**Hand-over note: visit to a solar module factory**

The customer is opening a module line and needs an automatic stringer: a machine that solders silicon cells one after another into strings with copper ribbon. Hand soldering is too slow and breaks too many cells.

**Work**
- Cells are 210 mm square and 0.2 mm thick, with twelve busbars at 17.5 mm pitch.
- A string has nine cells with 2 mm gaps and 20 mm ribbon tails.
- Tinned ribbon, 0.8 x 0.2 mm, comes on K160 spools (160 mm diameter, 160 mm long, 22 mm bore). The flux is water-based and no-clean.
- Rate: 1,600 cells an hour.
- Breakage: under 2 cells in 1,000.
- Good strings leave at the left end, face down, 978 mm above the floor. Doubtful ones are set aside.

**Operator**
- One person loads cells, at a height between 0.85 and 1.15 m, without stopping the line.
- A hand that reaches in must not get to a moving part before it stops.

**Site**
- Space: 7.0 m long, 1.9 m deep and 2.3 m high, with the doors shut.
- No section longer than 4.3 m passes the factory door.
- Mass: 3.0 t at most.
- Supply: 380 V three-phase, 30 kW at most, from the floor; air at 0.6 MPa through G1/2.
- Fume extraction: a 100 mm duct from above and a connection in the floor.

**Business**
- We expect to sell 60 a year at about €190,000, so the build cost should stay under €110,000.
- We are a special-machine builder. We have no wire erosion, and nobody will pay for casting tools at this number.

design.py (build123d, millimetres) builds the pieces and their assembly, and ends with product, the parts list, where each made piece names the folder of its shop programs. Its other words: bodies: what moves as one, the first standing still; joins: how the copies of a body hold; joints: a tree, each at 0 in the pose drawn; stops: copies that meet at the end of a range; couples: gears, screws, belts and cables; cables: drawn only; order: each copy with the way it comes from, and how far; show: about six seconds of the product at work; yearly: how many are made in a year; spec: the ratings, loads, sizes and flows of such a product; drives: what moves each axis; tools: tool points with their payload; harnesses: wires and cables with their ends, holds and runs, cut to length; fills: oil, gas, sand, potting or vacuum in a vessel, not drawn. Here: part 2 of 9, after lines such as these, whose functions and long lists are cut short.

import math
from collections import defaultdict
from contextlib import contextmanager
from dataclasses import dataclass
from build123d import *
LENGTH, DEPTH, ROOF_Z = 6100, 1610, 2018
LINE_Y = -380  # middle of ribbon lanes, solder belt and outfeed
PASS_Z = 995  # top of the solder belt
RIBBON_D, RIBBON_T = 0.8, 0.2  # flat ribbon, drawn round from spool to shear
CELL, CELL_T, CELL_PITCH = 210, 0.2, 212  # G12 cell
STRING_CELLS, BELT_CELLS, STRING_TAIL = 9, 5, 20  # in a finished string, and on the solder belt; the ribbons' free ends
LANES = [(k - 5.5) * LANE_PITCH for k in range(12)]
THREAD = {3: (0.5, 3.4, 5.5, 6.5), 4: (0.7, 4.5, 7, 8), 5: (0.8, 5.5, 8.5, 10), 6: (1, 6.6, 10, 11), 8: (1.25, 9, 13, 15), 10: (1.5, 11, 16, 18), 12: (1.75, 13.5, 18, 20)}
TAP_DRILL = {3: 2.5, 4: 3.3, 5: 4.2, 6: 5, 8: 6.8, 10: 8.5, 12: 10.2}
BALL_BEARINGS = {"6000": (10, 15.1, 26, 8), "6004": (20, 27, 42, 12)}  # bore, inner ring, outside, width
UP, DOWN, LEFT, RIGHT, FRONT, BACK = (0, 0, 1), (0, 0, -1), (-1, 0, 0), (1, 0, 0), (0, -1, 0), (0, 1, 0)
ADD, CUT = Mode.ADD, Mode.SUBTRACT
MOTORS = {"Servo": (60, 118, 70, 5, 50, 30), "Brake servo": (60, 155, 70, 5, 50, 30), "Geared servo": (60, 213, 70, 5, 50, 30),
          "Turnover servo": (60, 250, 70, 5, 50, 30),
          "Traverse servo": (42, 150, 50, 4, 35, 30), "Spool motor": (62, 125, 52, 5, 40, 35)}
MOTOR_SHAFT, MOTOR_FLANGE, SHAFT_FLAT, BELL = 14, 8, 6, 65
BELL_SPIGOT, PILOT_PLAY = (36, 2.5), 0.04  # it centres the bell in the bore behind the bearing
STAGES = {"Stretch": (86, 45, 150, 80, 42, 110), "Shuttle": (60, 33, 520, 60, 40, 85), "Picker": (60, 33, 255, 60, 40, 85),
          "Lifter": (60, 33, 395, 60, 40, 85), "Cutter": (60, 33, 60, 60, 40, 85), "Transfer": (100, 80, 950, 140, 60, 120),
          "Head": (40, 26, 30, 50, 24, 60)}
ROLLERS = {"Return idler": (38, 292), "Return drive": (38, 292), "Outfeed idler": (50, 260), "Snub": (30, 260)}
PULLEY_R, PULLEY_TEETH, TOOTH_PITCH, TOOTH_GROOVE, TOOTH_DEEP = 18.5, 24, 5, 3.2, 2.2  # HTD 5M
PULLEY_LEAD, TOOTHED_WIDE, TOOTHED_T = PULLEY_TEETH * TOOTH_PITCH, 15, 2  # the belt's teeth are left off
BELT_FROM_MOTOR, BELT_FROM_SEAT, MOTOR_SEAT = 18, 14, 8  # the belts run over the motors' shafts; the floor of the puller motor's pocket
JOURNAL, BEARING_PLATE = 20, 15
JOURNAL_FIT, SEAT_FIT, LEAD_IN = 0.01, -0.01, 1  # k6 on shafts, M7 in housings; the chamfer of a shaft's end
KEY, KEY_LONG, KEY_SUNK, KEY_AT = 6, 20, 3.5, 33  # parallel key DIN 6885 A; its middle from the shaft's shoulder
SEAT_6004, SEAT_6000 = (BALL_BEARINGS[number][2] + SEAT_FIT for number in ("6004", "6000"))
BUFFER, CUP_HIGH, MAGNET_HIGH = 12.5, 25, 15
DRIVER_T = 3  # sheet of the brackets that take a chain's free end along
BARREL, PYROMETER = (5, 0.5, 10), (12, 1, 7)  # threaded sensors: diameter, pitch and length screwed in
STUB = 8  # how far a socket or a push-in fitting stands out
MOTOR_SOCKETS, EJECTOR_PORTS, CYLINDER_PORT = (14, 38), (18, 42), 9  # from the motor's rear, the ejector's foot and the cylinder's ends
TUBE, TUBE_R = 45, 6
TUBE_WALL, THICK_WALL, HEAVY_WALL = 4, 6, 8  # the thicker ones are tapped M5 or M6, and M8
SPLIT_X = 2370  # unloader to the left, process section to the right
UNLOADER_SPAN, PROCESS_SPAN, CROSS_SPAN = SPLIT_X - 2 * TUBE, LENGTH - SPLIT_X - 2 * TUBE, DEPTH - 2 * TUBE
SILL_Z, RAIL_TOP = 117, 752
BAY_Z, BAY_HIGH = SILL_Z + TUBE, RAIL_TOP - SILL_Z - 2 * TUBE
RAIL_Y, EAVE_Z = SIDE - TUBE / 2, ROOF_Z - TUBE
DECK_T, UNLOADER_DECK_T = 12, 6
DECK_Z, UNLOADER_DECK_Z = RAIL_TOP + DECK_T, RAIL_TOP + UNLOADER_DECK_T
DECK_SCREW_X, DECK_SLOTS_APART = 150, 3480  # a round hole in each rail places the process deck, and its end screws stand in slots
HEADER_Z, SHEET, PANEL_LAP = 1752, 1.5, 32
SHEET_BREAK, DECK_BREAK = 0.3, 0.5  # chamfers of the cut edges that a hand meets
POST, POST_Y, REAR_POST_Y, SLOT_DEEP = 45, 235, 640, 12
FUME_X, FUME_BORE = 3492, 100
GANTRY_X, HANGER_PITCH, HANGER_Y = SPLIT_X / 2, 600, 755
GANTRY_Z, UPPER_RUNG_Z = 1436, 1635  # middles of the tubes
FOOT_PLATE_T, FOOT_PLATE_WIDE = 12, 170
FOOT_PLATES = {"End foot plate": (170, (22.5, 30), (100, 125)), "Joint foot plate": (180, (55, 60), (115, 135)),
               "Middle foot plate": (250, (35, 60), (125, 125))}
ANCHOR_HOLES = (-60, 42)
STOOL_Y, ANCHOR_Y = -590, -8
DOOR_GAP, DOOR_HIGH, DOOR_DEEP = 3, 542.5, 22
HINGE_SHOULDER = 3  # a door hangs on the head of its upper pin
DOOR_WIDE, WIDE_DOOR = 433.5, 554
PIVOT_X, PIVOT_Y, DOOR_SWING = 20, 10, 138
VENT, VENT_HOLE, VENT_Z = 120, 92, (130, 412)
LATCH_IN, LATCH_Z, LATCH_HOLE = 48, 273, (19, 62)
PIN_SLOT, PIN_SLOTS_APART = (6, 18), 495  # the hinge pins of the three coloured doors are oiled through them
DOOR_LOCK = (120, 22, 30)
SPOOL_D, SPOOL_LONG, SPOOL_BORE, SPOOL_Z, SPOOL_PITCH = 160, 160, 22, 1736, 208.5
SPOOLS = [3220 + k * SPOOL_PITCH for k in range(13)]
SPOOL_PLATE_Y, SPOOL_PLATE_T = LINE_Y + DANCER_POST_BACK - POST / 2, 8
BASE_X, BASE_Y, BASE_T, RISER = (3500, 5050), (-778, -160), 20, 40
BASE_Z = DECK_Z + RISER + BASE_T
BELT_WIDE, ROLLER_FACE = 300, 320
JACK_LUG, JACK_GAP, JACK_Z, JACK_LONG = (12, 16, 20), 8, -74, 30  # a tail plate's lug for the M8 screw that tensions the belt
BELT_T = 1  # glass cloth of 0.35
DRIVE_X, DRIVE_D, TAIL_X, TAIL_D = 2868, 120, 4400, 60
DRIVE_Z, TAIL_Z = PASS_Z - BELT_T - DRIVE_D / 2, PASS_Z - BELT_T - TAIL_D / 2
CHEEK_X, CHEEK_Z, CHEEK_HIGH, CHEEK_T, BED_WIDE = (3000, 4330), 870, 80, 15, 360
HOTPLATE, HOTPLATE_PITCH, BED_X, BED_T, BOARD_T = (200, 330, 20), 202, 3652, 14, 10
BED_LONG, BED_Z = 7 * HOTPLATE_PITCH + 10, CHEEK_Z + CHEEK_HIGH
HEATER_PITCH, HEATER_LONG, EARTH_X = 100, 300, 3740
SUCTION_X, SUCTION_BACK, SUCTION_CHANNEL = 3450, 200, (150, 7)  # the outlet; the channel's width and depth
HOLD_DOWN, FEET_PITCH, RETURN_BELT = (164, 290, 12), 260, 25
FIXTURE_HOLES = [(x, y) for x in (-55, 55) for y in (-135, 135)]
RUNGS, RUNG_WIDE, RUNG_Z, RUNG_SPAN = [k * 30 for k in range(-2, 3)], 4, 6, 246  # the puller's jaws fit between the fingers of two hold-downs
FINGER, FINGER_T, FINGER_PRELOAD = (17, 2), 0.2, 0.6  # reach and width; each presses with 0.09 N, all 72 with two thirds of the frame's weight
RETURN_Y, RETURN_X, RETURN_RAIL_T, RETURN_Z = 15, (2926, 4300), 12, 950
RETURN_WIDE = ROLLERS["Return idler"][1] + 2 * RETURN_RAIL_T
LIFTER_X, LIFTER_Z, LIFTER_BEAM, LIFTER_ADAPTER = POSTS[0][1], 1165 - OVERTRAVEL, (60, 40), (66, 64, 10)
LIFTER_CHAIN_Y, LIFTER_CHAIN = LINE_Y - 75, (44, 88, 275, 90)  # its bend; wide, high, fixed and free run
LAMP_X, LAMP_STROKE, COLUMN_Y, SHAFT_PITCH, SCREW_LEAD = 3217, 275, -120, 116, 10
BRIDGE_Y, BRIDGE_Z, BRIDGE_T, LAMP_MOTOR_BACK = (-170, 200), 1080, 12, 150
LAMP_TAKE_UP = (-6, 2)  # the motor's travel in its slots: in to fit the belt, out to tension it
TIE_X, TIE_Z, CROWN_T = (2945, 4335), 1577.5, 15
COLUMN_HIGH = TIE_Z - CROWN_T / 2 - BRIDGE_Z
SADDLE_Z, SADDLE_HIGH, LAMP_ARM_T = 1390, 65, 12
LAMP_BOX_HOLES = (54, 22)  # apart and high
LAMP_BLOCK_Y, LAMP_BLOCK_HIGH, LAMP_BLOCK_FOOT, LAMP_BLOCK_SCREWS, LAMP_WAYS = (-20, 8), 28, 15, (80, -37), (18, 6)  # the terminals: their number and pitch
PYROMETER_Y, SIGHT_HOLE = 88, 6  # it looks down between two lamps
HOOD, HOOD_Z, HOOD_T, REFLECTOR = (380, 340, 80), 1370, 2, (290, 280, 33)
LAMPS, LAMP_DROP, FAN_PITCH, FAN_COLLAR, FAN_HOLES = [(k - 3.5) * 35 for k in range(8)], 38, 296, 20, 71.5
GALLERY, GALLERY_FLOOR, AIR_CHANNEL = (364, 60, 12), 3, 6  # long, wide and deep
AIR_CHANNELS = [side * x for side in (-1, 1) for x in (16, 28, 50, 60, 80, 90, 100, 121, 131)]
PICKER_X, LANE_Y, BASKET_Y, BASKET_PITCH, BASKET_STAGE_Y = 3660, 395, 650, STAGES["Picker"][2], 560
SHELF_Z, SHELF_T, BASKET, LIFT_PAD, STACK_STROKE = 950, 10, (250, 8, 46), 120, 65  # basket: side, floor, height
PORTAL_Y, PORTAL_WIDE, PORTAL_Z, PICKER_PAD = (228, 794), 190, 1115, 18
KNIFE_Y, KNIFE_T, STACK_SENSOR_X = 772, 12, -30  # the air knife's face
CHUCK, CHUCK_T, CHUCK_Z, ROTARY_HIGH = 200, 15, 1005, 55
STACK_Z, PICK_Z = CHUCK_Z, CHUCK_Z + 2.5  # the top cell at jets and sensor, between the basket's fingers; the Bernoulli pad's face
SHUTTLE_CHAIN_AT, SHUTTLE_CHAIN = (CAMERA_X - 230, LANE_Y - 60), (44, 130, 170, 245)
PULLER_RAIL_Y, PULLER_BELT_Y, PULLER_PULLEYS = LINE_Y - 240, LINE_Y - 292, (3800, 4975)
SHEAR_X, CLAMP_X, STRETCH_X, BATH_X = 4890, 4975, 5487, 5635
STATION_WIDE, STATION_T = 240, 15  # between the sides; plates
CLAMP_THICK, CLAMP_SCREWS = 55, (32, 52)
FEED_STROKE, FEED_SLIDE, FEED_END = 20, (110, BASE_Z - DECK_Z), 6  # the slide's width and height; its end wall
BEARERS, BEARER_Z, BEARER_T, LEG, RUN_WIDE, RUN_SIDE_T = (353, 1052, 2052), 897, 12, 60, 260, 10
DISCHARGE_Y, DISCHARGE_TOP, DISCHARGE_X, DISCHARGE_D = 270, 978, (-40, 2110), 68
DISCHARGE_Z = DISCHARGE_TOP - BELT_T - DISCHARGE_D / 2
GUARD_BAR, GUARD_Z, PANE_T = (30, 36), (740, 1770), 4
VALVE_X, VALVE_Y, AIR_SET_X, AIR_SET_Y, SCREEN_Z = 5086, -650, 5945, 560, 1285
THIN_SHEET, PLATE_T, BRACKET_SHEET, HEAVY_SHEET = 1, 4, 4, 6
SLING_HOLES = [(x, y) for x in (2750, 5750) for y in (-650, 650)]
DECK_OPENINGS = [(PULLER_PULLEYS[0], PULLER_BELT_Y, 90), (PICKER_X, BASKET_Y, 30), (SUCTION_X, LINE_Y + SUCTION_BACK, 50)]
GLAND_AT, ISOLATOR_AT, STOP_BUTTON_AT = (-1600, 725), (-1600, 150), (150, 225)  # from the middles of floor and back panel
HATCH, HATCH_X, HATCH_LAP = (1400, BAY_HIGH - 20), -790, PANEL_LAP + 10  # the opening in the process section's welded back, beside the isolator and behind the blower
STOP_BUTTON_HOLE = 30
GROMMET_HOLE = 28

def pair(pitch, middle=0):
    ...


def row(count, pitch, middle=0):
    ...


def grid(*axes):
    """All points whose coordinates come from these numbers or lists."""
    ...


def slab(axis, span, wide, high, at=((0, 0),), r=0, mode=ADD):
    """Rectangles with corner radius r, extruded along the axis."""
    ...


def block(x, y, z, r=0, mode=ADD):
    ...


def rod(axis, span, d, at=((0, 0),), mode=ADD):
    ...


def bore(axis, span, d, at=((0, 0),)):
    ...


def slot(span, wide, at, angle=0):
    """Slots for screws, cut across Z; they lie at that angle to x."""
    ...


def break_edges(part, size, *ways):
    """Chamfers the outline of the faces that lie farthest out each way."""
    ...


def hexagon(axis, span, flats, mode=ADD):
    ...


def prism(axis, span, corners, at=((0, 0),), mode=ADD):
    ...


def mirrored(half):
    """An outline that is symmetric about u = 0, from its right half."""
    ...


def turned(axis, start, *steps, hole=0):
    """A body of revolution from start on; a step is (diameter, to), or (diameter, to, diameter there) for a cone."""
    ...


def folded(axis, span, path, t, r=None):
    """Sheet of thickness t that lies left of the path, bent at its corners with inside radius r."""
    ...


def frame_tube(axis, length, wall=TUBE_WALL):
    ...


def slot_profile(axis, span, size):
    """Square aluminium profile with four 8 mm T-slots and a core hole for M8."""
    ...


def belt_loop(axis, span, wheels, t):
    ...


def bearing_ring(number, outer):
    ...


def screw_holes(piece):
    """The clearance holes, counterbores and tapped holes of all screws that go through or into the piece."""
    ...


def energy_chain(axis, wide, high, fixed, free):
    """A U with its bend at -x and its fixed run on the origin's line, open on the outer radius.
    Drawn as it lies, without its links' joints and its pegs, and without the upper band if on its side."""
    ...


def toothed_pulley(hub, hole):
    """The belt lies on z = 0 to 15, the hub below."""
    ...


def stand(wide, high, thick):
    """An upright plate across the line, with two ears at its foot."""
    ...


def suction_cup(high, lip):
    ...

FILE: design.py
def make_motor_bell():
    with BuildPart() as part:
        slab("Z", (0, BELL), 62, 62, r=3)
        rod("Z", (BELL, BELL + BELL_SPIGOT[1]), BELL_SPIGOT[0] - PILOT_PLAY)
        bore("Z", (0, BELL - 5), MOTORS["Servo"][4] + PILOT_PLAY)
        bore("Z", (0, BELL + BELL_SPIGOT[1]), 28)
        slab("Y", 62, 24, 40, [(0, BELL / 2)], 8, CUT)
        screw_holes("Motor bell")
    return part.part


def make_bearing_6004_inner():
    with BuildPart() as part:
        bearing_ring("6004", False)
    return part.part


def make_bearing_6004_outer():
    with BuildPart() as part:
        bearing_ring("6004", True)
    return part.part


def make_bearing_6000_inner():
    with BuildPart() as part:
        bearing_ring("6000", False)
    return part.part


def make_bearing_6000_outer():
    with BuildPart() as part:
        bearing_ring("6000", True)
    return part.part


def bearing_seat(axis, side, at=((0, 0),)):
    """For a 6004 that goes in from the face at 0; the plate lies toward side."""
    width = BALL_BEARINGS["6004"][3]
    bore(axis, tuple(sorted((0, side * width))), SEAT_6004, at)
    bore(axis, 2 * BEARING_PLATE, BELL_SPIGOT[0], at)


def journalled(axis, d, face, span, driven=True, barrel=None):
    """A roller or shaft between two 6004 bearings that stand span apart; driven at its far end."""
    half, seat, tip = span / 2, JOURNAL + JOURNAL_FIT, JOURNAL - 2 * LEAD_IN
    near, far = -half - 12, half + (46 if driven else 12)
    turned(axis, near, (tip, near + LEAD_IN, seat), (seat, -half), (26, -face / 2), *(barrel or [(d, face / 2)]), (26, half), (seat, far - LEAD_IN), (seat, far, tip))
    if driven:
        with BuildSketch(Plane.XY.offset(KEY_SUNK - JOURNAL / 2)) as keyway:
            with Locations(Rot(0, 0, 90 * (axis == "Y")) * Pos(half + KEY_AT, 0)):
                SlotOverall(KEY_LONG, KEY)
        extrude(keyway.sketch, -KEY, mode=CUT)


def make_shaft_key():
    with BuildPart() as part:
        with BuildSketch():
            SlotOverall(KEY_LONG - 0.2, KEY)
        extrude(amount=KEY)
    return part.part


def make_end_buffer():
    with BuildPart() as part:
        turned("Z", -8, (6, 0), (16, BUFFER))
    return part.part


def make_suction_cup():
    with BuildPart() as part:
        suction_cup(CUP_HIGH, 16)
    return part.part


def make_hose_fitting():
    with BuildPart() as part:
        turned("Z", -4, (5, 0), (10, 2 * STUB), hole=2.5)
        hexagon("Z", (0, 5), 10)
        bore("Z", (0, 5), 2.5)
    return part.part


def make_grommet():
    # Its flange lies on z = 0, and its lip catches behind the plate
    with BuildPart() as part:
        turned("Z", -DECK_T - 3, (GROMMET_HOLE - 1, -DECK_T, GROMMET_HOLE + 1.6), (GROMMET_HOLE, 0), (GROMMET_HOLE + 6, 1), (GROMMET_HOLE + 6, 3, GROMMET_HOLE), hole=GROMMET_HOLE - 5)
    return part.part


def make_barrel_sensor():
    # With its lock nut
    with BuildPart() as part:
        d, _, inside = BARREL
        turned("Z", -inside, (d, 16), (4, 20))
        hexagon("Z", (0, 2.5), 7)
    return part.part


def make_pyrometer():
    with BuildPart() as part:
        d, _, inside = PYROMETER
        turned("Z", -inside, (d, 0), (14, 17), (14, 21, 6))
        bore("Z", (-inside, 2 - inside), SIGHT_HOLE)
    return part.part


def make_thermostat():
    # Cuts off the lamps if a fan stops
    with BuildPart() as part:
        turned("Z", -6, (4, 0), (15, 12))
        hexagon("Z", (0, 4), 16)
    return part.part


def make_holding_magnet():
    with BuildPart() as part:
        turned("Z", -MAGNET_HIGH, (25, 0))
        screw_holes("Holding magnet")
    return part.part


def make_vacuum_ejector():
    with BuildPart() as part:
        block(46, 20, (0, 12))
        block(26, 20, (0, 55), 2)
        block(44, 20, (30, 52), 2)
        rod("Y", 20 + 2 * STUB, 11, grid(0, EJECTOR_PORTS))
        screw_holes("Vacuum ejector")
    return part.part


# ---- Frames, decks and feet


def make_corner_post():
    with BuildPart() as part:
        frame_tube("Z", ROOF_Z - SILL_Z)
        screw_holes("Corner post")
    return part.part


def make_screen_post():
    with BuildPart() as part:
        frame_tube("Z", ROOF_Z - SILL_Z, THICK_WALL)
        screw_holes("Screen post")
    return part.part


def make_joint_post():
    with BuildPart() as part:
        frame_tube("Z", ROOF_Z - SILL_Z)
        screw_holes("Joint post")
    return part.part


def make_mullion():
    with BuildPart() as part:
        frame_tube("Z", BAY_HIGH)
    return part.part


def make_unloader_front_sill():
    with BuildPart() as part:
        frame_tube("X", UNLOADER_SPAN)
        screw_holes("Unloader front sill")
    return part.part


def make_unloader_rear_sill():
    with BuildPart() as part:
        frame_tube("X", UNLOADER_SPAN, THICK_WALL)
        screw_holes("Unloader rear sill")
    return part.part


def make_unloader_front_rail():
    with BuildPart() as part:
        frame_tube("X", UNLOADER_SPAN)
        screw_holes("Unloader front rail")
    return part.part


def make_unloader_rear_rail():
    with BuildPart() as part:
        frame_tube("X", UNLOADER_SPAN)
    return part.part


def make_unloader_roof_rail():
    with BuildPart() as part:
        frame_tube("X", UNLOADER_SPAN)
        screw_holes("Unloader roof rail")
    return part.part


def make_process_front_sill():
    with BuildPart() as part:
        frame_tube("X", PROCESS_SPAN)
        screw_holes("Process front sill")
    return part.part


def make_process_rear_sill():
    with BuildPart() as part:
        frame_tube("X", PROCESS_SPAN, THICK_WALL)
        screw_holes("Process rear sill")
    return part.part


def deck_rail(piece):
    frame_tube("X", PROCESS_SPAN)
    screw_holes(piece)
    slot((0, TUBE / 2), THREAD[6][1], grid(pair(DECK_SLOTS_APART, PROCESS_SPAN / 2), 0))


def make_process_front_rail():
    with BuildPart() as part:
        deck_rail("Process front rail")
    return part.part


def make_process_rear_rail():
    with BuildPart() as part:
        deck_rail("Process rear rail")
    return part.part


def make_process_roof_rail():
    with BuildPart() as part:
        frame_tube("X", PROCESS_SPAN)
    return part.part


def make_cross_tube():
    with BuildPart() as part:
        frame_tube("Y", CROSS_SPAN)
        screw_holes("Cross tube")
    return part.part


def make_anchor_cross_tube():
    with BuildPart() as part:
        frame_tube("Y", CROSS_SPAN, HEAVY_WALL)
        screw_holes("Anchor cross tube")
    return part.part


def make_spool_beam():
    with BuildPart() as part:
        frame_tube("X", PROCESS_SPAN)
        screw_holes("Spool beam")
    return part.part


def make_middle_roof_beam():
    with BuildPart() as part:
        frame_tube("X", PROCESS_SPAN)
        screw_holes("Middle roof beam")
    return part.part


def make_gantry_hanger():
    with BuildPart() as part:
        frame_tube("Z", EAVE_Z - GANTRY_Z + TUBE / 2, THICK_WALL)
        screw_holes("Gantry hanger")
    return part.part


def make_gantry_rung():
    with BuildPart() as part:
        frame_tube("X", HANGER_PITCH - TUBE)
        screw_holes("Gantry rung")
    return part.part


def make_gantry_beam():
    with BuildPart() as part:
        frame_tube("Y", 2 * HANGER_Y - TUBE, HEAVY_WALL)
        screw_holes("Gantry beam")
    return part.part


def make_spool_plate():
    # One lobe behind each spool
    with BuildPart() as part:
        first, last, top = -45, SPOOLS[-1] - SPOOLS[0] + 45, EAVE_Z - SPOOL_Z
        places = [x - SPOOLS[0] for x in SPOOLS]
        lobes = [c for x in places for c in ((x - 45, 60, 10), (x - 45, -45, 15), (x + 45, -45, 15), (x + 45, 60, 10))]
        prism("Y", (0, SPOOL_PLATE_T), [(first, top), *lobes[1:-1], (last, top)])
        slab("Y", (0, SPOOL_PLATE_T), SPOOL_PITCH - 60, 16, grid([x + SPOOL_PITCH / 2 for x in places[:-1]], top), 6, CUT)  # between its stitch welds
        bore("Y", (0, SPOOL_PLATE_T), 40.5, grid(places, 0))
        screw_holes("Spool plate")
    return part.part


def make_unloader_floor():
    with BuildPart() as part:
        block(SPLIT_X - TUBE, CROSS_SPAN - 4, (0, SHEET))
        screw_holes("Unloader floor")
    return part.part


def make_process_floor():
    with BuildPart() as part:
        block(LENGTH - SPLIT_X - TUBE, CROSS_SPAN - 4, (0, SHEET))
        bore("Z", (0, SHEET), 40.5, [GLAND_AT])
        screw_holes("Process floor")
    return part.part


def make_unloader_deck():
    with BuildPart() as part:
        block(UNLOADER_SPAN - 2, DEPTH, (0, UNLOADER_DECK_T), 3)
        break_edges(part, DECK_BREAK, UP, DOWN)
        bore("Z", (0, UNLOADER_DECK_T), 50, grid(pair(1400), pair(1100)))  # for slings
        screw_holes("Unloader deck")
    return part.part


def make_process_deck():
    with BuildPart() as part:
        middle = (SPLIT_X + LENGTH) / 2
        block(PROCESS_SPAN - 2, DEPTH, (0, DECK_T), 3)
        break_edges(part, DECK_BREAK, UP, DOWN)
        bore("Z", (0, DECK_T), 50, [(x - middle, y) for x, y in SLING_HOLES])
        for x, y, d in DECK_OPENINGS:
            bore("Z", (0, DECK_T), d, [(x - middle, y)])
        screw_holes("Process deck")
    return part.part


def foot_plate(piece):
    long, foot, castor = FOOT_PLATES[piece]
    block((0, long), (0, FOOT_PLATE_WIDE), FOOT_PLATE_T, 6)
    bore("Z", FOOT_PLATE_T, 16, [foot, castor])


def foot_threads(piece):
    return [thread(False, 16, 2, (*at, -FOOT_PLATE_T / 2), (*at, FOOT_PLATE_T / 2)) for at in FOOT_PLATES[piece][1:]]


def make_end_foot_plate():
    with BuildPart() as part:
        foot_plate("End foot plate")
    return part.part


def make_joint_foot_plate():
    with BuildPart() as part:
        foot_plate("Joint foot plate")
    return part.part


def make_middle_foot_plate():
    with BuildPart() as part:
        foot_plate("Middle foot plate")
    return part.part


def make_levelling_foot():
    with BuildPart() as part:
        turned("Z", 0, (80, 10), (80, 26, 30), (16, 150))
        hexagon("Z", (26, 38), 22)
        hexagon("Z", (SILL_Z - FOOT_PLATE_T - 14, SILL_Z - FOOT_PLATE_T), 24)
    return part.part


def make_castor():
    # It hangs clear of the floor once the feet are down
    with BuildPart() as part:
        prism("Y", 62, [(-34, -16), (34, -16), (34, -76, 10), (2, -76, 10)])
        block(80, 50, (-80, -20), mode=CUT)
        turned("Z", -16, (70, 0), (16, 12))
        for long, d in ((66, 12), (46, 66), (40, 75)):
            rod("Y", long, d, [(15, -64)])
    return part.part


def make_anchor_stool():
    with BuildPart() as part:
        folded("X", 170, [(-35, 0), (35, 0), (35, SILL_Z), (-35, SILL_Z)], HEAVY_SHEET, 8)
        bore("Z", (0, 6), 18, grid(ANCHOR_HOLES, ANCHOR_Y))
        screw_holes("Anchor stool")
    return part.part


def make_floor_anchor():
    # Stud, washer and nut; the 100 mm that stand in the concrete are left off
    with BuildPart() as part:
        turned("Z", 0, (16, HEAVY_SHEET), (30, HEAVY_SHEET + 3), (16, 38), (16, 40, 13))
        hexagon("Z", (HEAVY_SHEET + 3, HEAVY_SHEET + 17), 24)
    return part.part


def make_joint_nut():
    with BuildPart() as part:
        hexagon("Z", (0, 8.4), 16)
        bore("Z", (0, 8.4), 10)
    return part.part


def make_roof_post():
    with BuildPart() as part:
        slot_profile("Z", (0, EAVE_Z - DECK_Z), POST)
        screw_holes("Roof post")
    return part.part


def make_tie_post():
    with BuildPart() as part:
        slot_profile("Z", (0, EAVE_Z - DECK_Z), POST)
        screw_holes("Tie post")
    return part.part


def make_camera_post():
    with BuildPart() as part:
        slot_profile("Z", (0, EAVE_Z - DECK_Z), POST)
        screw_holes("Camera post")
    return part.part


def make_dancer_post():
    with BuildPart() as part:
        slot_profile("Z", (0, EAVE_Z - DECK_Z), POST)
        screw_holes("Dancer post")
    return part.part


# ---- Panels and doors


def header(long):
    """Its flange lies under the roof rail, and its lower edge is hemmed."""
    low = HEADER_Z - EAVE_Z
    folded("X", long - 2, [(26, 0), (0, 0), (0, low), (4 * SHEET, low), (4 * SHEET, low + 14)], SHEET)


def make_unloader_header():
    with BuildPart() as part:
        header(UNLOADER_SPAN)
    return part.part


def make_process_header():
    with BuildPart() as part:
        header(PROCESS_SPAN)
    return part.part


def make_end_header():
    with BuildPart() as part:
        header(CROSS_SPAN)
    return part.part


def make_unloader_roof():
    with BuildPart() as part:
        block(SPLIT_X - 2, DEPTH - 2, (0, SHEET), 5)
        break_edges(part, SHEET_BREAK, UP, DOWN)
    return part.part


def make_process_roof():
    with BuildPart() as part:
        block(LENGTH - SPLIT_X - 2, DEPTH - 2, (0, SHEET), 5)
        break_edges(part, SHEET_BREAK, UP, DOWN)
        bore("Z", (0, SHEET), FUME_BORE, [(FUME_X - (SPLIT_X + LENGTH) / 2, LINE_Y)])
    return part.part


def make_fume_flange():
    # Takes a 100 mm extraction duct
    with BuildPart() as part:
        turned("Z", 0, (160, 12), hole=FUME_BORE)
    return part.part


def cover_panel(part, span):
    slab("Y", (0, SHEET), span + 2 * PANEL_LAP, BAY_HIGH + 2 * PANEL_LAP, r=5)
    break_edges(part, SHEET_BREAK, FRONT, BACK)


def make_unloader_back_panel():
    with BuildPart() as part:
        cover_panel(part, UNLOADER_SPAN)
        slab("Y", (0, SHEET), STOP_BUTTON_HOLE, STOP_BUTTON_HOLE, [STOP_BUTTON_AT], mode=CUT)
    return part.part


def make_process_back_panel():
    # Welded to the frame, and so earthed; it carries the isolator
    with BuildPart() as part:
        cover_panel(part, PROCESS_SPAN)
        slab("Y", (0, SHEET), *HATCH, [(HATCH_X, 0)], 10, CUT)
        bore("Y", (0, SHEET), 22.5, [ISOLATOR_AT])
        slab("Y", (0, SHEET), STOP_BUTTON_HOLE, STOP_BUTTON_HOLE, [STOP_BUTTON_AT], mode=CUT)
        screw_holes("Process back panel")
    return part.part


def make_service_hatch():
    # Nothing is wired to it
    with BuildPart() as part:
        slab("Y", (0, SHEET), *(side + 2 * HATCH_LAP for side in HATCH), r=5)
        break_edges(part, SHEET_BREAK, FRONT, BACK)
        screw_holes("Service hatch")
    return part.part


def make_end_panel():
    with BuildPart() as part:
        cover_panel(part, CROSS_SPAN)
    return part.part


def guard_pane():
    high = GUARD_Z[1] - GUARD_Z[0]
    slab("Y", (0, PANE_T), CROSS_SPAN + 2 * PANEL_LAP + 10, high, [(0, high / 2)], 5)


def make_exit_pane():
    # The discharge belt passes its window
    with BuildPart() as part:
        guard_pane()
        slab("Y", (0, PANE_T), RUN_WIDE + 2 * RUN_SIDE_T + 10, DISCHARGE_D + 16, [(DISCHARGE_Y, DISCHARGE_Z + 2 - GUARD_Z[0])], 5, CUT)
    return part.part


def make_screen_pane():
    # With a window for the operator panel and a hole for the air line
    with BuildPart() as part:
        guard_pane()
        slab("Y", (0, PANE_T), 350, 210, [(RAIL_Y - 300, SCREEN_Z - GUARD_Z[0])], 10, CUT)
        bore("Y", (0, PANE_T), 24, [(25 - AIR_SET_Y, DECK_Z + 98 - GUARD_Z[0])])
    return part.part


def door_leaf(wide, hand, vents=False, latch=False, pin_slots=False):
    """A tray about its pivot; hand is 1 if it hangs at the left."""
    x0, x1 = sorted((-hand * PIVOT_X, hand * (wide - PIVOT_X)))
    face, rim, relief = -PIVOT_Y, DOOR_DEEP - PIVOT_Y, 2 * SHEET
    folded("Z", (relief, DOOR_HIGH - relief), [(x0, rim), (x0, face), (x1, face), (x1, rim)], SHEET)
    folded("X", (x0 + relief, x1 - relief), [(rim, DOOR_HIGH), (face, DOOR_HIGH), (face, 0), (rim, 0)], SHEET)
    bore("Z", (0, DOOR_HIGH), 8.3)
    if vents:
        slab("Y", (face, 0), VENT_HOLE, VENT_HOLE, grid((x0 + x1) / 2, VENT_Z), mode=CUT)
    if latch:
        slab("Y", (face, 0), *LATCH_HOLE, [(x0 + LATCH_IN, LATCH_Z)], mode=CUT)
    if pin_slots:
        slab("Y", (face, face + SHEET), *PIN_SLOT, grid(0, pair(PIN_SLOTS_APART, DOOR_HIGH / 2)), 2, CUT)


def make_wide_vent_door():
    with BuildPart() as part:
        door_leaf(WIDE_DOOR, 1, vents=True)
        screw_holes("Wide vent door")
    return part.part


def make_wide_latch_door():
    with BuildPart() as part:
        door_leaf(WIDE_DOOR, -1, latch=True)
    return part.part


def make_vent_door():
    with BuildPart() as part:
        door_leaf(DOOR_WIDE, 1, vents=True)
        screw_holes("Vent door")
    return part.part


def make_latch_door():
    with BuildPart() as part:
        door_leaf(DOOR_WIDE, -1, latch=True)
    return part.part


def make_plain_door():
    with BuildPart() as part:
        door_leaf(DOOR_WIDE, -1, pin_slots=True)
    return part.part


def make_slate_vent_door():
    with BuildPart() as part:
        door_leaf(DOOR_WIDE, 1, vents=True, pin_slots=True)
        screw_holes("Slate vent door")
    return part.part


def make_slate_latch_door():
    with BuildPart() as part:
        door_leaf(DOOR_WIDE, -1, latch=True, pin_slots=True)
    return part.part


def make_hinge_pin():
    with BuildPart() as part:
        turned("Z", -9, (6, 0), (8, HINGE_SHOULDER), (13, HINGE_SHOULDER + 3.1))
        block(1.6, 13, (HINGE_SHOULDER + 1.6, HINGE_SHOULDER + 3.1), mode=CUT)
    return part.part


def snap_body(wide, high, deep):
    """The housing behind a door's cut-out, with a barb on each side wall."""
    slab("Y", (0, deep), wide - 0.2, high - 0.2)
    prism("Z", high / 3, mirrored([(wide / 2 + 0.5, SHEET + 0.1), (wide / 2 - 0.1, SHEET + 4)]))
    slab("Y", (0, deep), wide - 3, high - 3, mode=CUT)


def vent_grille(deep):
    slab("Y", (-6, 0), VENT, VENT, r=3)
    slab("Y", (-6, -4), VENT - 20, 4, grid(0, row(10, 10)), mode=CUT)
    slab("Y", (-6, 0), VENT_HOLE - 8, 2, grid(0, row(8, 10, 1)), mode=CUT)
    snap_body(VENT_HOLE, VENT_HOLE, deep)


def make_outlet_filter():
    with BuildPart() as part:
        vent_grille(16)
    return part.part


def make_filter_fan():
    with BuildPart() as part:
        vent_grille(50)
        slab("Y", (46, 50), VENT_HOLE - 2, 8)
        rod("Y", (24, 50), 38)
    return part.part


def make_latch_housing():
    with BuildPart() as part:
        slab("Y", (-3, 0), 24, 68, r=2)
        snap_body(*LATCH_HOLE, 14)
        rod("Y", (0, DOOR_DEEP + 0.3), 13, [(0, 20)])
        bore("Y", 60, 9.1, [(0, 20)])
    return part.part


def make_latch_lever():
    with BuildPart() as part:
        slab("Y", (-6, -3.1), 14, 56, [(0, -20)], 3)
        rod("Y", (-4, DOOR_DEEP + 0.4), 9)
        slab("Y", (DOOR_DEEP, DOOR_DEEP + 3.2), 6, 6)
    return part.part


def make_latch_cam():
    # Sits on the lever's square under its captive screw, and reaches behind the other door
    with BuildPart() as part:
        slab("Y", (0, 3), 74, 16, [(-28, 0)], 4)
        slab("Y", (0, 3), 6.2, 6.2, mode=CUT)
        rod("Y", (3, 6), 10)
    return part.part


def make_door_catch():
    # Locks both doors of a bay to the sill until the isolator is off
    with BuildPart() as part:
        wide, deep, high = DOOR_LOCK
        block(wide, (0, deep), (0, high), 2)
        screw_holes("Door catch")
    return part.part


# ---- Solder conveyor


def make_base_riser():
    with BuildPart() as part:
        block(BASE_X[1] - BASE_X[0], 30, (0, RISER))
        screw_holes("Base riser")
    return part.part


def make_ribbon_base():
    with BuildPart() as part:
        middle = sum(BASE_X) / 2
        block(BASE_X[1] - BASE_X[0], (BASE_Y[0] - LINE_Y, BASE_Y[1] - LINE_Y), (-BASE_T, 0), 5)
        block((CLAMP_X - CLAMP_THICK / 2 - FEED_END - 3 - middle, BASE_X[1] + 10 - middle), STATION_WIDE + 2 * STATION_T + 10, (-BASE_T, 0), 6, CUT)  # round the feed clamp
        motor = [(PULLER_PULLEYS[0] - middle, PULLER_BELT_Y - LINE_Y)]
        slab("Z", (-BASE_T, -MOTOR_SEAT), 68, 68, motor, 8, CUT)
        bore("Z", (-BASE_T, 0), 50.1, motor)
        screw_holes("Ribbon base")
    return part.part


def conveyor_bracket(long, foot_z):
    folded("X", long, [(0, CHEEK_Z + 45 - foot_z), (0, 0), (60, 0)], HEAVY_SHEET, 8)


def make_conveyor_pedestal():
    with BuildPart() as part:
        conveyor_bracket(430, DECK_Z)
        slab("Y", 2 * HEAVY_SHEET, 16, 56, grid(pair(165), 72), 6, CUT)
        screw_holes("Conveyor pedestal")
    return part.part


def make_conveyor_stay():
    with BuildPart() as part:
        conveyor_bracket(190, BASE_Z)
        screw_holes("Conveyor stay")
    return part.part


def make_conveyor_leg():
    with BuildPart() as part:
        prism("X", 72, [(0, 0), (34, 0), (34, 12), (15, 12), (15, BED_Z - BASE_Z), (0, BED_Z - BASE_Z)])
        screw_holes("Conveyor leg")
    return part.part


def conveyor_cheek():
    block(CHEEK_X[1] - CHEEK_X[0], CHEEK_T, (0, CHEEK_HIGH))


def make_front_conveyor_cheek():
    with BuildPart() as part:
        conveyor_cheek()
        screw_holes("Front conveyor cheek")
    return part.part


def make_rear_conveyor_cheek():
    with BuildPart() as part:
        conveyor_cheek()
        screw_holes("Rear conveyor cheek")
    return part.part


def make_conveyor_bed():
    with BuildPart() as part:
        block(BED_LONG, BED_WIDE, (0, BED_T), 3)
        screw_holes("Conveyor bed")
    return part.part


def make_suction_board():
    # Keeps the heat from the bed; its channel leads the suction to a window under each hotplate
    with BuildPart() as part:
        block(BED_LONG - 10, HOTPLATE[1], (0, BOARD_T), 3)
        block(BED_LONG - 100, SUCTION_CHANNEL[0] - 30, (0, SUCTION_CHANNEL[1]), mode=CUT)
        slab("Z", (0, BOARD_T), HOTPLATE[0] - 30, SUCTION_CHANNEL[0], grid(row(7, HOTPLATE_PITCH), 0), 10, CUT)
        slab("Z", (0, BOARD_T), 36, HOTPLATE[1], [(SUCTION_X - BED_X, HOTPLATE[1] / 2)], mode=CUT)
        screw_holes("Suction board")
    return part.part


def make_suction_block():
    # Leads the chamber to a 32 mm hose
    with BuildPart() as part:
        back = SUCTION_BACK - HOTPLATE[1] / 2
        block(70, (0, back + 17), (0, 18), 2)
        rod("Z", (-20, 0), 32, [(0, back)])
        block(44, (-10, 17), (0, BOARD_T), 6, CUT)
        bore("Z", (-20, 14), 12, grid(pair(15), back))
        bore("Y", (0, back), 8, grid(pair(15), BOARD_T / 2))
        screw_holes("Suction block")
    return part.part


def make_hotplate():
    with BuildPart() as part:
        long, wide, thick = HOTPLATE
        block(long, wide, (0, thick), 2)
        slab("Z", (thick - 1, thick), long - 20, 4, grid(0, row(3, 52.5)), 1.9, CUT)  # suction grooves
        bore("Z", (0, thick), 3, grid(row(3, 75), row(3, 52.5)))
        bore("Y", wide, 10, grid(pair(HEATER_PITCH), thick / 2))
        screw_holes("Hotplate")
    return part.part


def make_cartridge_heater():
    with BuildPart() as part:
        turned("Z", -HEATER_LONG, (9.95, -10), (12, 0))
        hexagon("Z", (0, 6), 15)
    return part.part


def head_plate(side):
    plate = tuple(sorted((0, side * BEARING_PLATE)))
    prism("Y", plate, [(-42, 44, 30), (-42, -36, 30), (85, -92, 30), (125, -58, 10), (262, -58, 4), (262, 15, 4), (75, 15, 10), (45, 44, 20)])
    bearing_seat("Y", side)


def make_front_head_plate():
    with BuildPart() as part:
        head_plate(-1)
        screw_holes("Front head plate")
    return part.part


def make_rear_head_plate():
    with BuildPart() as part:
        head_plate(1)
        screw_holes("Rear head plate")
    return part.part


def tail_plate(side):
    plate = tuple(sorted((0, side * BEARING_PLATE)))
    prism("Y", plate, [(-315, -88, 6), (-10, -88, 10), (32, -40, 10), (32, 28, 20), (-32, 28, 20), (-32, -28, 8), (-315, -28, 6)])
    bearing_seat("Y", side)
    slab("Y", plate, 26, 6.6, grid(pair(110, -185), -58), 3.2, CUT)  # slots, to tension and track the belt
    bore("Y", plate, 6, grid(row(3, 36, -185), pair(30, -58)))
    thick, wide, high = JACK_LUG
    slab("Y", tuple(sorted((0, -side * wide))), thick, high, [(CHEEK_X[1] - TAIL_X + JACK_GAP + thick / 2, JACK_Z)])


def make_front_tail_plate():
    with BuildPart() as part:
        tail_plate(-1)
        screw_holes("Front tail plate")
    return part.part


def make_rear_tail_plate():
    with BuildPart() as part:
        tail_plate(1)
        screw_holes("Rear tail plate")
    return part.part


def belt_roller(d, driven):
    """Its rims keep the belt in line."""
    edge, rim = BELT_WIDE / 2 + 0.3, d + 4
    journalled("Y", d, ROLLER_FACE, BED_WIDE, driven, [(rim, -edge - 2), (rim, -edge, d), (d, edge), (d, edge + 2, rim), (rim, ROLLER_FACE / 2)])


def make_drive_roller():
    with BuildPart() as part:
        belt_roller(DRIVE_D, True)
    return part.part


def make_tail_roller():
    with BuildPart() as part:
        belt_roller(TAIL_D, False)
    return part.part


def make_solder_belt():
    with BuildPart() as part:
        belt_loop("Y", BELT_WIDE, [(0, 0, DRIVE_D / 2), (TAIL_X - DRIVE_X, TAIL_Z - DRIVE_Z, TAIL_D / 2)], BELT_T)
        bore("Z", (DRIVE_D / 2 - 1, DRIVE_D), 3, grid(row(26, 53, BED_X - DRIVE_X), row(3, 52.5)))  # upper run only
    return part.part


# ---- Hold-downs and their return


def make_hold_down():
    # A ladder that stands on the belt beside the cell and carries the finger sheet under its rungs
    with BuildPart() as part:
        wide, long, high = HOLD_DOWN
        pitch = RUNGS[1] - RUNGS[0]
        block(wide, long, (0, high), 4)
        slab("Z", (0, high), pitch - RUNG_WIDE, RUNG_SPAN - 8, grid(row(len(RUNGS) + 1, pitch), 0), 4, CUT)
        block(wide, RUNG_SPAN, (0, RUNG_Z), mode=CUT)
        bore("Z", (0, high), 5.5, FIXTURE_HOLES)
    return part.part


def finger_rows():
    """Each row's rung, and the way in which its fingers point."""
    return [(x, side) for x in RUNGS for side in (-1, 1) if x * side >= 0]


def finger_path():
    """A finger's underside, from the middle of its rung down to the ribbon."""
    return [(0, RUNG_Z - FINGER_T), (RUNG_WIDE / 2 + 1.5, RUNG_Z - FINGER_T), (RUNG_WIDE / 2 + FINGER[0], CELL_T + 2 * RIBBON_T)]


def spring_finger():
    with BuildPart() as part:
        folded("Y", FINGER[1], finger_path(), FINGER_T, 5 * FINGER_T)
    return part.part


def make_finger_sheet():
    # Six sprung fingers press each ribbon along the cell; laser spot-welded to the rungs
    finger = spring_finger()
    with BuildPart() as part:
        pitch, under = RUNGS[1] - RUNGS[0], RUNG_Z - FINGER_T
        block(2 * RUNGS[-1] + RUNG_WIDE, RUNG_SPAN - 4, (under, RUNG_Z))
        slab("Z", (under, RUNG_Z), pitch - RUNG_WIDE, RUNG_SPAN - 16, grid(row(len(RUNGS) - 1, pitch), 0), 2, CUT)
        with Locations(*[Pos(x, y) * Rot(0, 0, 90 - 90 * side) for x, side in finger_rows() for y in LANES]):
            add(finger)
    return part.part


def make_return_stand():
    with BuildPart() as part:
        stand(RETURN_WIDE, RETURN_Z - DECK_Z, 15)
        screw_holes("Return stand")
    return part.part


def make_return_rail():
    # Its ledge carries the belt, and its rim guides the hold-downs
    with BuildPart() as part:
        long, ledge = RETURN_X[1] - RETURN_X[0], PASS_Z - BELT_T - RETURN_Z
        block(long + 40, (0, RETURN_RAIL_T), (0, ledge + 5))
        block(long - 50, (-30, 0), (ledge - 6, ledge))
        screw_holes("Return rail")
    return part.part


def make_return_belt():
    with BuildPart() as part:
        belt_loop("Y", RETURN_BELT, [(x - RETURN_X[0], 0, ROLLERS["Return idler"][0] / 2) for x in RETURN_X], BELT_T)
    return part.part


def make_return_stop():
    # It stops a hold-down by its feet
    with BuildPart() as part:
        block(12, RETURN_WIDE, (0, 10))
        screw_holes("Return stop")
    return part.part


def make_lifter_beam():
    with BuildPart() as part:
        block(LIFTER_BEAM[0], (LINE_Y - 50 - POST_Y + POST / 2, 0), (0, LIFTER_BEAM[1]))
        screw_holes("Lifter beam")
    return part.part


def make_lifter_adapter():
    with BuildPart() as part:
        block(*LIFTER_ADAPTER[:2], (-LIFTER_ADAPTER[2], 0), 3)
        screw_holes("Lifter adapter")
    return part.part


def make_lifter_chain():
    with BuildPart() as part:
        energy_chain("Y", *LIFTER_CHAIN)
        screw_holes("Lifter chain")
    return part.part


def make_lifter_mast():
    # Takes the chain's free end along
    with BuildPart() as part:
        high = LIFTER_ADAPTER[2] + STAGES["Lifter"][1] + LIFTER_BEAM[1] + LIFTER_CHAIN[1]
        folded("Y", 30, [(0, 0), (0, high), ((LIFTER_ADAPTER[0] + LIFTER_CHAIN[0]) / 2 + 4, high)], DRIVER_T)
        screw_holes("Lifter mast")
    return part.part


def make_magnet_bar():
    with BuildPart() as part:
        half = HOLD_DOWN[1] / 2
        side = [(55, 15), (15, 15), (15, half), (-15, half), (-15, 15), (-70, 15)]
        prism("Z", (-10, 0), [*[(x, y, 6) for x, y in side], *[(x, -y, 6) for x, y in reversed(side)]])
        screw_holes("Magnet bar")
    return part.part


# ---- Lamp station


def make_bridge_wall():
    with BuildPart() as part:
        high = BRIDGE_Z - BRIDGE_T - DECK_Z
        prism("Y", 15, mirrored([(175, 0), (175, high - 28, 25), (132, high)]))
        slab("Y", 15, 250, 150, [(0, 115)], 20, CUT)
        screw_holes("Bridge wall")
    return part.part


def make_bridge_plate():
    with BuildPart() as part:
        block(264, (BRIDGE_Y[0] - COLUMN_Y, BRIDGE_Y[1] - COLUMN_Y), (-BRIDGE_T, 0), 3)
        bore("Z", (-8, 0), SEAT_6000)
        bore("Z", (-BRIDGE_T, 0), 21)
        _, _, circle, d, pilot, _ = MOTORS["Brake servo"]
        square, (inward, outward) = circle / math.sqrt(2), LAMP_TAKE_UP
        middle = LAMP_MOTOR_BACK + (inward + outward) / 2
        with BuildSketch() as slots:
            for wide, places in ((pilot + 0.1, [(0, middle)]), (THREAD[d][1] + 0.1, grid(pair(square), pair(square, middle)))):
                with Locations(*places):
                    SlotCenterToCenter(outward - inward, wide, rotation=90)
        extrude(slots.sketch, -BRIDGE_T, mode=CUT)
        screw_holes("Bridge plate")
    return part.part


def make_lamp_shaft():
    with BuildPart() as part:
        rod("Z", (0, COLUMN_HIGH), 20)
        screw_holes("Lamp shaft")
    return part.part


def make_column_cover():
    with BuildPart() as part:
        folded("Z", (0, 230), [(66, -14), (66, 0), (-66, 0), (-66, -14)], 2)
        folded("X", 100, [(-2, 20), (-2, -4), (24, -4)], 2)
        screw_holes("Column cover")
    return part.part


def make_lamp_crown():
    with BuildPart() as part:
        block(150, (-25, POST_Y - 1.5 * POST - COLUMN_Y), (0, CROWN_T), 3)
        bore("Z", (0, 8), SEAT_6000)
        bore("Z", (0, CROWN_T), 21)
        screw_holes("Lamp crown")
    return part.part


def make_tie_bar():
    with BuildPart() as part:
        slot_profile("X", (0, TIE_X[1] - TIE_X[0]), POST)
        screw_holes("Tie bar")
    return part.part


def make_lamp_screw():
    with BuildPart() as part:
        turned("Z", -52, (10, 0), (14, 5), (16, COLUMN_HIGH - 5), (14, COLUMN_HIGH), (10, COLUMN_HIGH + 8))
    return part.part


def make_lamp_nut():
    with BuildPart() as part:
        turned("Z", -10, (48, 0), (28, 45), hole=16.1)
        screw_holes("Lamp nut")
    return part.part


def make_screw_pulley():
    # With a slit taper bush like the motor's
    with BuildPart() as part:
        toothed_pulley(18, 10)
        block((0, 10), 1.5, 36, mode=CUT)
    return part.part

def make_lamp_belt():
    with BuildPart() as part:
        belt_loop("Z", (0, TOOTHED_WIDE), [(0, 0, PULLEY_R), (0, LAMP_MOTOR_BACK, PULLEY_R)], TOOTHED_T)
    return part.part


def make_lamp_bushing():
    with BuildPart() as part:
        turned("Z", -80, (32, 0), hole=20.04)
    return part.part


def make_stop_collar():
    with BuildPart() as part:
        turned("Z", 0, (34, 10), hole=20)
        block(1.5, (0, 17), (0, 10), mode=CUT)
    return part.part


def make_lamp_saddle():
    with BuildPart() as part:
        block(164, 60, (0, SADDLE_HIGH), 4)
        bore("Z", (0, SADDLE_HIGH), 32, grid(pair(SHAFT_PITCH), 0))
        bore("Z", (0, SADDLE_HIGH), 28.1)
        screw_holes("Lamp saddle")
    return part.part


def make_lamp_arm():
    with BuildPart() as part:
        block(194, (LINE_Y - COLUMN_Y - 60, 30), (0, LAMP_ARM_T), 8)
        bore("Z", (0, LAMP_ARM_T), 23, grid(row(3, SHAFT_PITCH / 2), 0))
        slab("Z", (0, LAMP_ARM_T), 110, 120, [(0, -115)], 15, CUT)
        bore("Z", (0, LAMP_ARM_T), 36, [(0, LINE_Y - COLUMN_Y)])  # for the lamp cables
        screw_holes("Lamp arm")
    return part.part


def make_lamp_terminal_box():
    with BuildPart() as part:
        block(160, 120, (0, SADDLE_HIGH), 8)
        block(120, 120 - 2 * DECK_T, (0, SADDLE_HIGH), 12, CUT)
        bore("Y", (0, 60), GROMMET_HOLE, grid(pair(LAMP_BOX_HOLES[0]), LAMP_BOX_HOLES[1]))  # for the lamps' leads
        screw_holes("Lamp terminal box")
    return part.part


def make_lamp_terminal_block():
    # The cables' cores enter from above and the lamps' leads from behind; its fixing screws earth the reflector
    with BuildPart() as part:
        ways, (front, back) = row(*LAMP_WAYS), LAMP_BLOCK_Y
        long = 2 * ways[-1] + 10
        block(long, LAMP_BLOCK_Y, (0, LAMP_BLOCK_HIGH), 2)
        block(LAMP_BLOCK_SCREWS[0] + 16, (LAMP_BLOCK_SCREWS[1] - 8, back), (0, LAMP_BLOCK_FOOT), 2)
        bore("Z", (LAMP_BLOCK_HIGH - 3, LAMP_BLOCK_HIGH), 4, grid(ways, [0, front + 6]))
        bore("Y", (back - 3, back), 4, grid(ways, LAMP_BOX_HOLES[1]))
        screw_holes("Lamp terminal block")
    return part.part


def make_heat_shield():
    with BuildPart() as part:
        block(206, 140, (0, SADDLE_Z - HOOD_Z), 5)
        screw_holes("Heat shield")
    return part.part


def make_lamp_hood():
    with BuildPart() as part:
        long, wide, deep = HOOD
        folded("Y", wide, [(long / 2, -deep), (long / 2, 0), (-long / 2, 0), (-long / 2, -deep)], HOOD_T)
        break_edges(part, SHEET_BREAK, DOWN, FRONT, BACK)
        bore("Z", (-HOOD_T, 0), 64, grid(pair(FAN_PITCH), 0))
        screw_holes("Lamp hood")
    return part.part


def make_reflector():
    # Eight polished troughs below and cooling fins above
    with BuildPart() as part:
        (long, wide, high), deep = REFLECTOR, GALLERY[2]
        block(long, wide, (-high, 0))
        block(GALLERY[0] + 6, wide, (-deep - GALLERY_FLOOR, 0))
        prism("Y", wide, mirrored([(16.5, -high), (7, 17 - high, 3)]), grid(LAMPS, 0), CUT)
        slab("Y", wide, AIR_CHANNEL, 2 * deep, grid(AIR_CHANNELS, 0), 2, CUT)
        block(*GALLERY[:2], (-deep, 0), 10, CUT)
        bore("Z", (-high, 0), SIGHT_HOLE, [(0, PYROMETER_Y)])
        screw_holes("Reflector")
    return part.part


def make_lamp_holder():
    # It ends under the reflector's air channels
    with BuildPart() as part:
        slab("Y", 12, REFLECTOR[0], 56 - GALLERY[2], [(0, -28 - GALLERY[2] / 2)], 3)
        bore("Y", 12, 12.2, grid(LAMPS, -LAMP_DROP))
        screw_holes("Lamp holder")
    return part.part


def make_infrared_lamp():
    with BuildPart() as part:
        half = REFLECTOR[1] / 2
        turned("Y", -half - 18, (12, -half), (16, 12 - half), (10, half - 12), (16, half), (12, half + 18))
    return part.part


def make_fan_collar():
    with BuildPart() as part:
        slab("Z", (0, FAN_COLLAR), 80, 80, r=4)
        bore("Z", (0, FAN_COLLAR), 74)
        screw_holes("Fan collar")
    return part.part


def make_hood_fan():
    with BuildPart() as part:
        slab("Z", (0, 25), 80, 80, r=4)
        bore("Z", (0, 25), 76)
        rod("Z", (0, 25), 34)
        block(78, 5, (22, 25))
        block(5, 78, (22, 25))
        screw_holes("Hood fan")
    return part.part


# ---- Cell feed


def make_shelf_stand():
    with BuildPart() as part:
        high = SHELF_Z - DECK_Z - STAGES["Picker"][1]
        prism("Y", 60, mirrored([(30, 0), (30, 10), (13, 10), (13, high - 20), (50, high - 20), (50, high)]))
        screw_holes("Shelf stand")
    return part.part


def make_basket_shelf():
    # It shuttles: one nest stands over the lift while the other, clear of the picker, takes a full basket
    with BuildPart() as part:
        places, nest = grid([-BASKET_PITCH, 0], 0), BASKET[0] + 0.4
        block((-BASKET_PITCH - 135, 135), BASKET[0] + 16, (0, SHELF_T + 4), 4)
        slab("Z", (SHELF_T, SHELF_T + 4), nest, nest, places, 6, CUT)
        slab("Z", (0, SHELF_T), LIFT_PAD + 10, LIFT_PAD + 10, places, 10, CUT)
        screw_holes("Basket shelf")
    return part.part


def make_cell_basket():
    # Eight fingers locate the stack
    with BuildPart() as part:
        side, floor, high = BASKET
        block(side, side, (0, floor), 8)
        block(LIFT_PAD + 10, LIFT_PAD + 10, (0, floor), 10, CUT)
        slab("Z", (floor, high), 12, 20, grid(pair(CELL + 13), pair(120)), 3)
        slab("Z", (floor, high), 20, 12, grid(pair(120), pair(CELL + 13)), 3)
    return part.part


def make_cell_stack():
    with BuildPart() as part:
        block(CELL, CELL, (0, 18), 2)
    return part.part


def make_stack_lift_case():
    with BuildPart() as part:
        block(70, 70, (-10, 0), 4)
        block(45, 45, (-230, 0), 5)
        bore("Z", (-120, 0), 20.1)
        screw_holes("Stack lift case")
    return part.part


def make_stack_lift_rod():
    with BuildPart() as part:
        rod("Z", (-120, SHELF_Z - RAIL_TOP - 13), 20)
        screw_holes("Stack lift rod")
    return part.part


def make_lift_pad():
    with BuildPart() as part:
        block(LIFT_PAD, LIFT_PAD, (0, 8), 10)
        screw_holes("Lift pad")
    return part.part


def make_air_knife():
    # On the rear portal; five jets part the top cells
    with BuildPart() as part:
        back, half = PORTAL_Y[1] - 6 - KNIFE_Y, PORTAL_WIDE / 2
        prism("Z", (-14, 10), mirrored([(half, 0), (half, back), (half - 25, back), (half - 35, KNIFE_T, 10)]))
        bore("X", (4, half), TAP_DRILL[8], [(KNIFE_T / 2, 0)])
        bore("Y", (0, KNIFE_T / 2), 1, grid(row(5, 9, 26), 0))
        screw_holes("Air knife")
    return part.part


def make_picker_portal():
    with BuildPart() as part:
        high = PORTAL_Z - DECK_Z
        prism("Y", 12, mirrored([(PORTAL_WIDE / 2, 0), (PORTAL_WIDE / 2, high)]))
        prism("Y", 12, mirrored([(70, 30, 10), (70, high - 85, 10), (35, high - 60, 10)]), mode=CUT)
        slab("Y", 12, 46, 24, [(0, high - 21)], 10, CUT)  # for the motor's plugs
        screw_holes("Picker portal")
    return part.part


def make_picker_beam():
    with BuildPart() as part:
        block(PORTAL_WIDE, PORTAL_Y[1] - PORTAL_Y[0] + 12, (0, 15), 3)
        screw_holes("Picker beam")
    return part.part


def make_picker_block():
    with BuildPart() as part:
        high = PORTAL_Z - STAGES["Picker"][1] - PICK_Z - PICKER_PAD
        prism("Y", 60, mirrored([(45, -high), (45, 8 - high), (24, 8 - high), (24, 0)]))
        bore("X", (-24, 0), TAP_DRILL[5], [(0, -high / 2)])  # air to the gripper
        bore("Z", (-high, 3 - high / 2), TAP_DRILL[5])
        screw_holes("Picker block")
    return part.part


def make_bernoulli_gripper():
    with BuildPart() as part:
        turned("Z", -PICKER_PAD, (120, -12), (120, 0, 96))
        screw_holes("Bernoulli gripper")
    return part.part


def make_shuttle_column():
    with BuildPart() as part:
        high = CHUCK_Z - CHUCK_T - ROTARY_HIGH - DECK_Z - STAGES["Shuttle"][1]
        prism("Y", 60, mirrored([(30, 0), (30, 10), (13, 10), (13, high - 12), (50, high - 12), (50, high)]))
        screw_holes("Shuttle column")
    return part.part


def make_shuttle_chain():
    with BuildPart() as part:
        energy_chain("Y", *SHUTTLE_CHAIN)
        screw_holes("Shuttle chain")
    return part.part


def make_rotary_table_case():
    with BuildPart() as part:
        turned("Z", 0, (100, 8), (76, ROTARY_HIGH - 10), hole=30.1)
        block((30, 42), 24, (8, ROTARY_HIGH - 12), 2)
        bore("X", (0, 42), 4, [(0, 18)])
        screw_holes("Rotary table case")
    return part.part


def make_rotary_table_flange():
    with BuildPart() as part:
        turned("Z", 2, (30, ROTARY_HIGH - 9.9), (70, ROTARY_HIGH))
        bore("Z", (12, ROTARY_HIGH), 12)
        bore("X", (0, 15), 6, [(0, 18)])
        screw_holes("Rotary table flange")
    return part.part


def make_cell_chuck():
    with BuildPart() as part:
        block(CHUCK, CHUCK, (-CHUCK_T, 0), 10)
        block(150, 4, (-1.5, 0), 1.9, CUT)  # vacuum grooves
        block(4, 150, (-1.5, 0), 1.9, CUT)
        bore("Z", (-1.5, 0), 22)
        bore("Z", (-CHUCK_T, 0), 6)
        screw_holes("Cell chuck")
    return part.part


def make_solar_cell():
    with BuildPart() as part:
        block(CELL, CELL, (0, CELL_T), 2)
    return part.part


def cell_string(count, last_tail):
    """Each ribbon runs from the top of one cell to the underside of the next."""
    cells, half, over = row(count, CELL_PITCH), CELL / 2, RIBBON_T + CELL_T
    under = [(-half, over), (half + 0.4, over), (CELL_PITCH - half - 0.4, 0), (CELL_PITCH + half, 0)]
    slab("Z", (RIBBON_T, over), CELL, CELL, grid(cells, 0), 2)
    for y in LANES:
        prism("Y", tuple(pair(RIBBON_D, y)), under + [(x, z + RIBBON_T) for x, z in reversed(under)], grid([cells[0] - CELL_PITCH, *cells], 0))
    block((cells[0] - half - STRING_TAIL, cells[-1] + half + last_tail), 2 * CELL, 4, mode=Mode.INTERSECT)


def make_growing_string():
    # Its last ribbons lie ready for the next cell
    with BuildPart() as part:
        cell_string(BELT_CELLS, CELL)
    return part.part


def make_finished_string():
    with BuildPart() as part:
        cell_string(STRING_CELLS, STRING_TAIL)
    return part.part
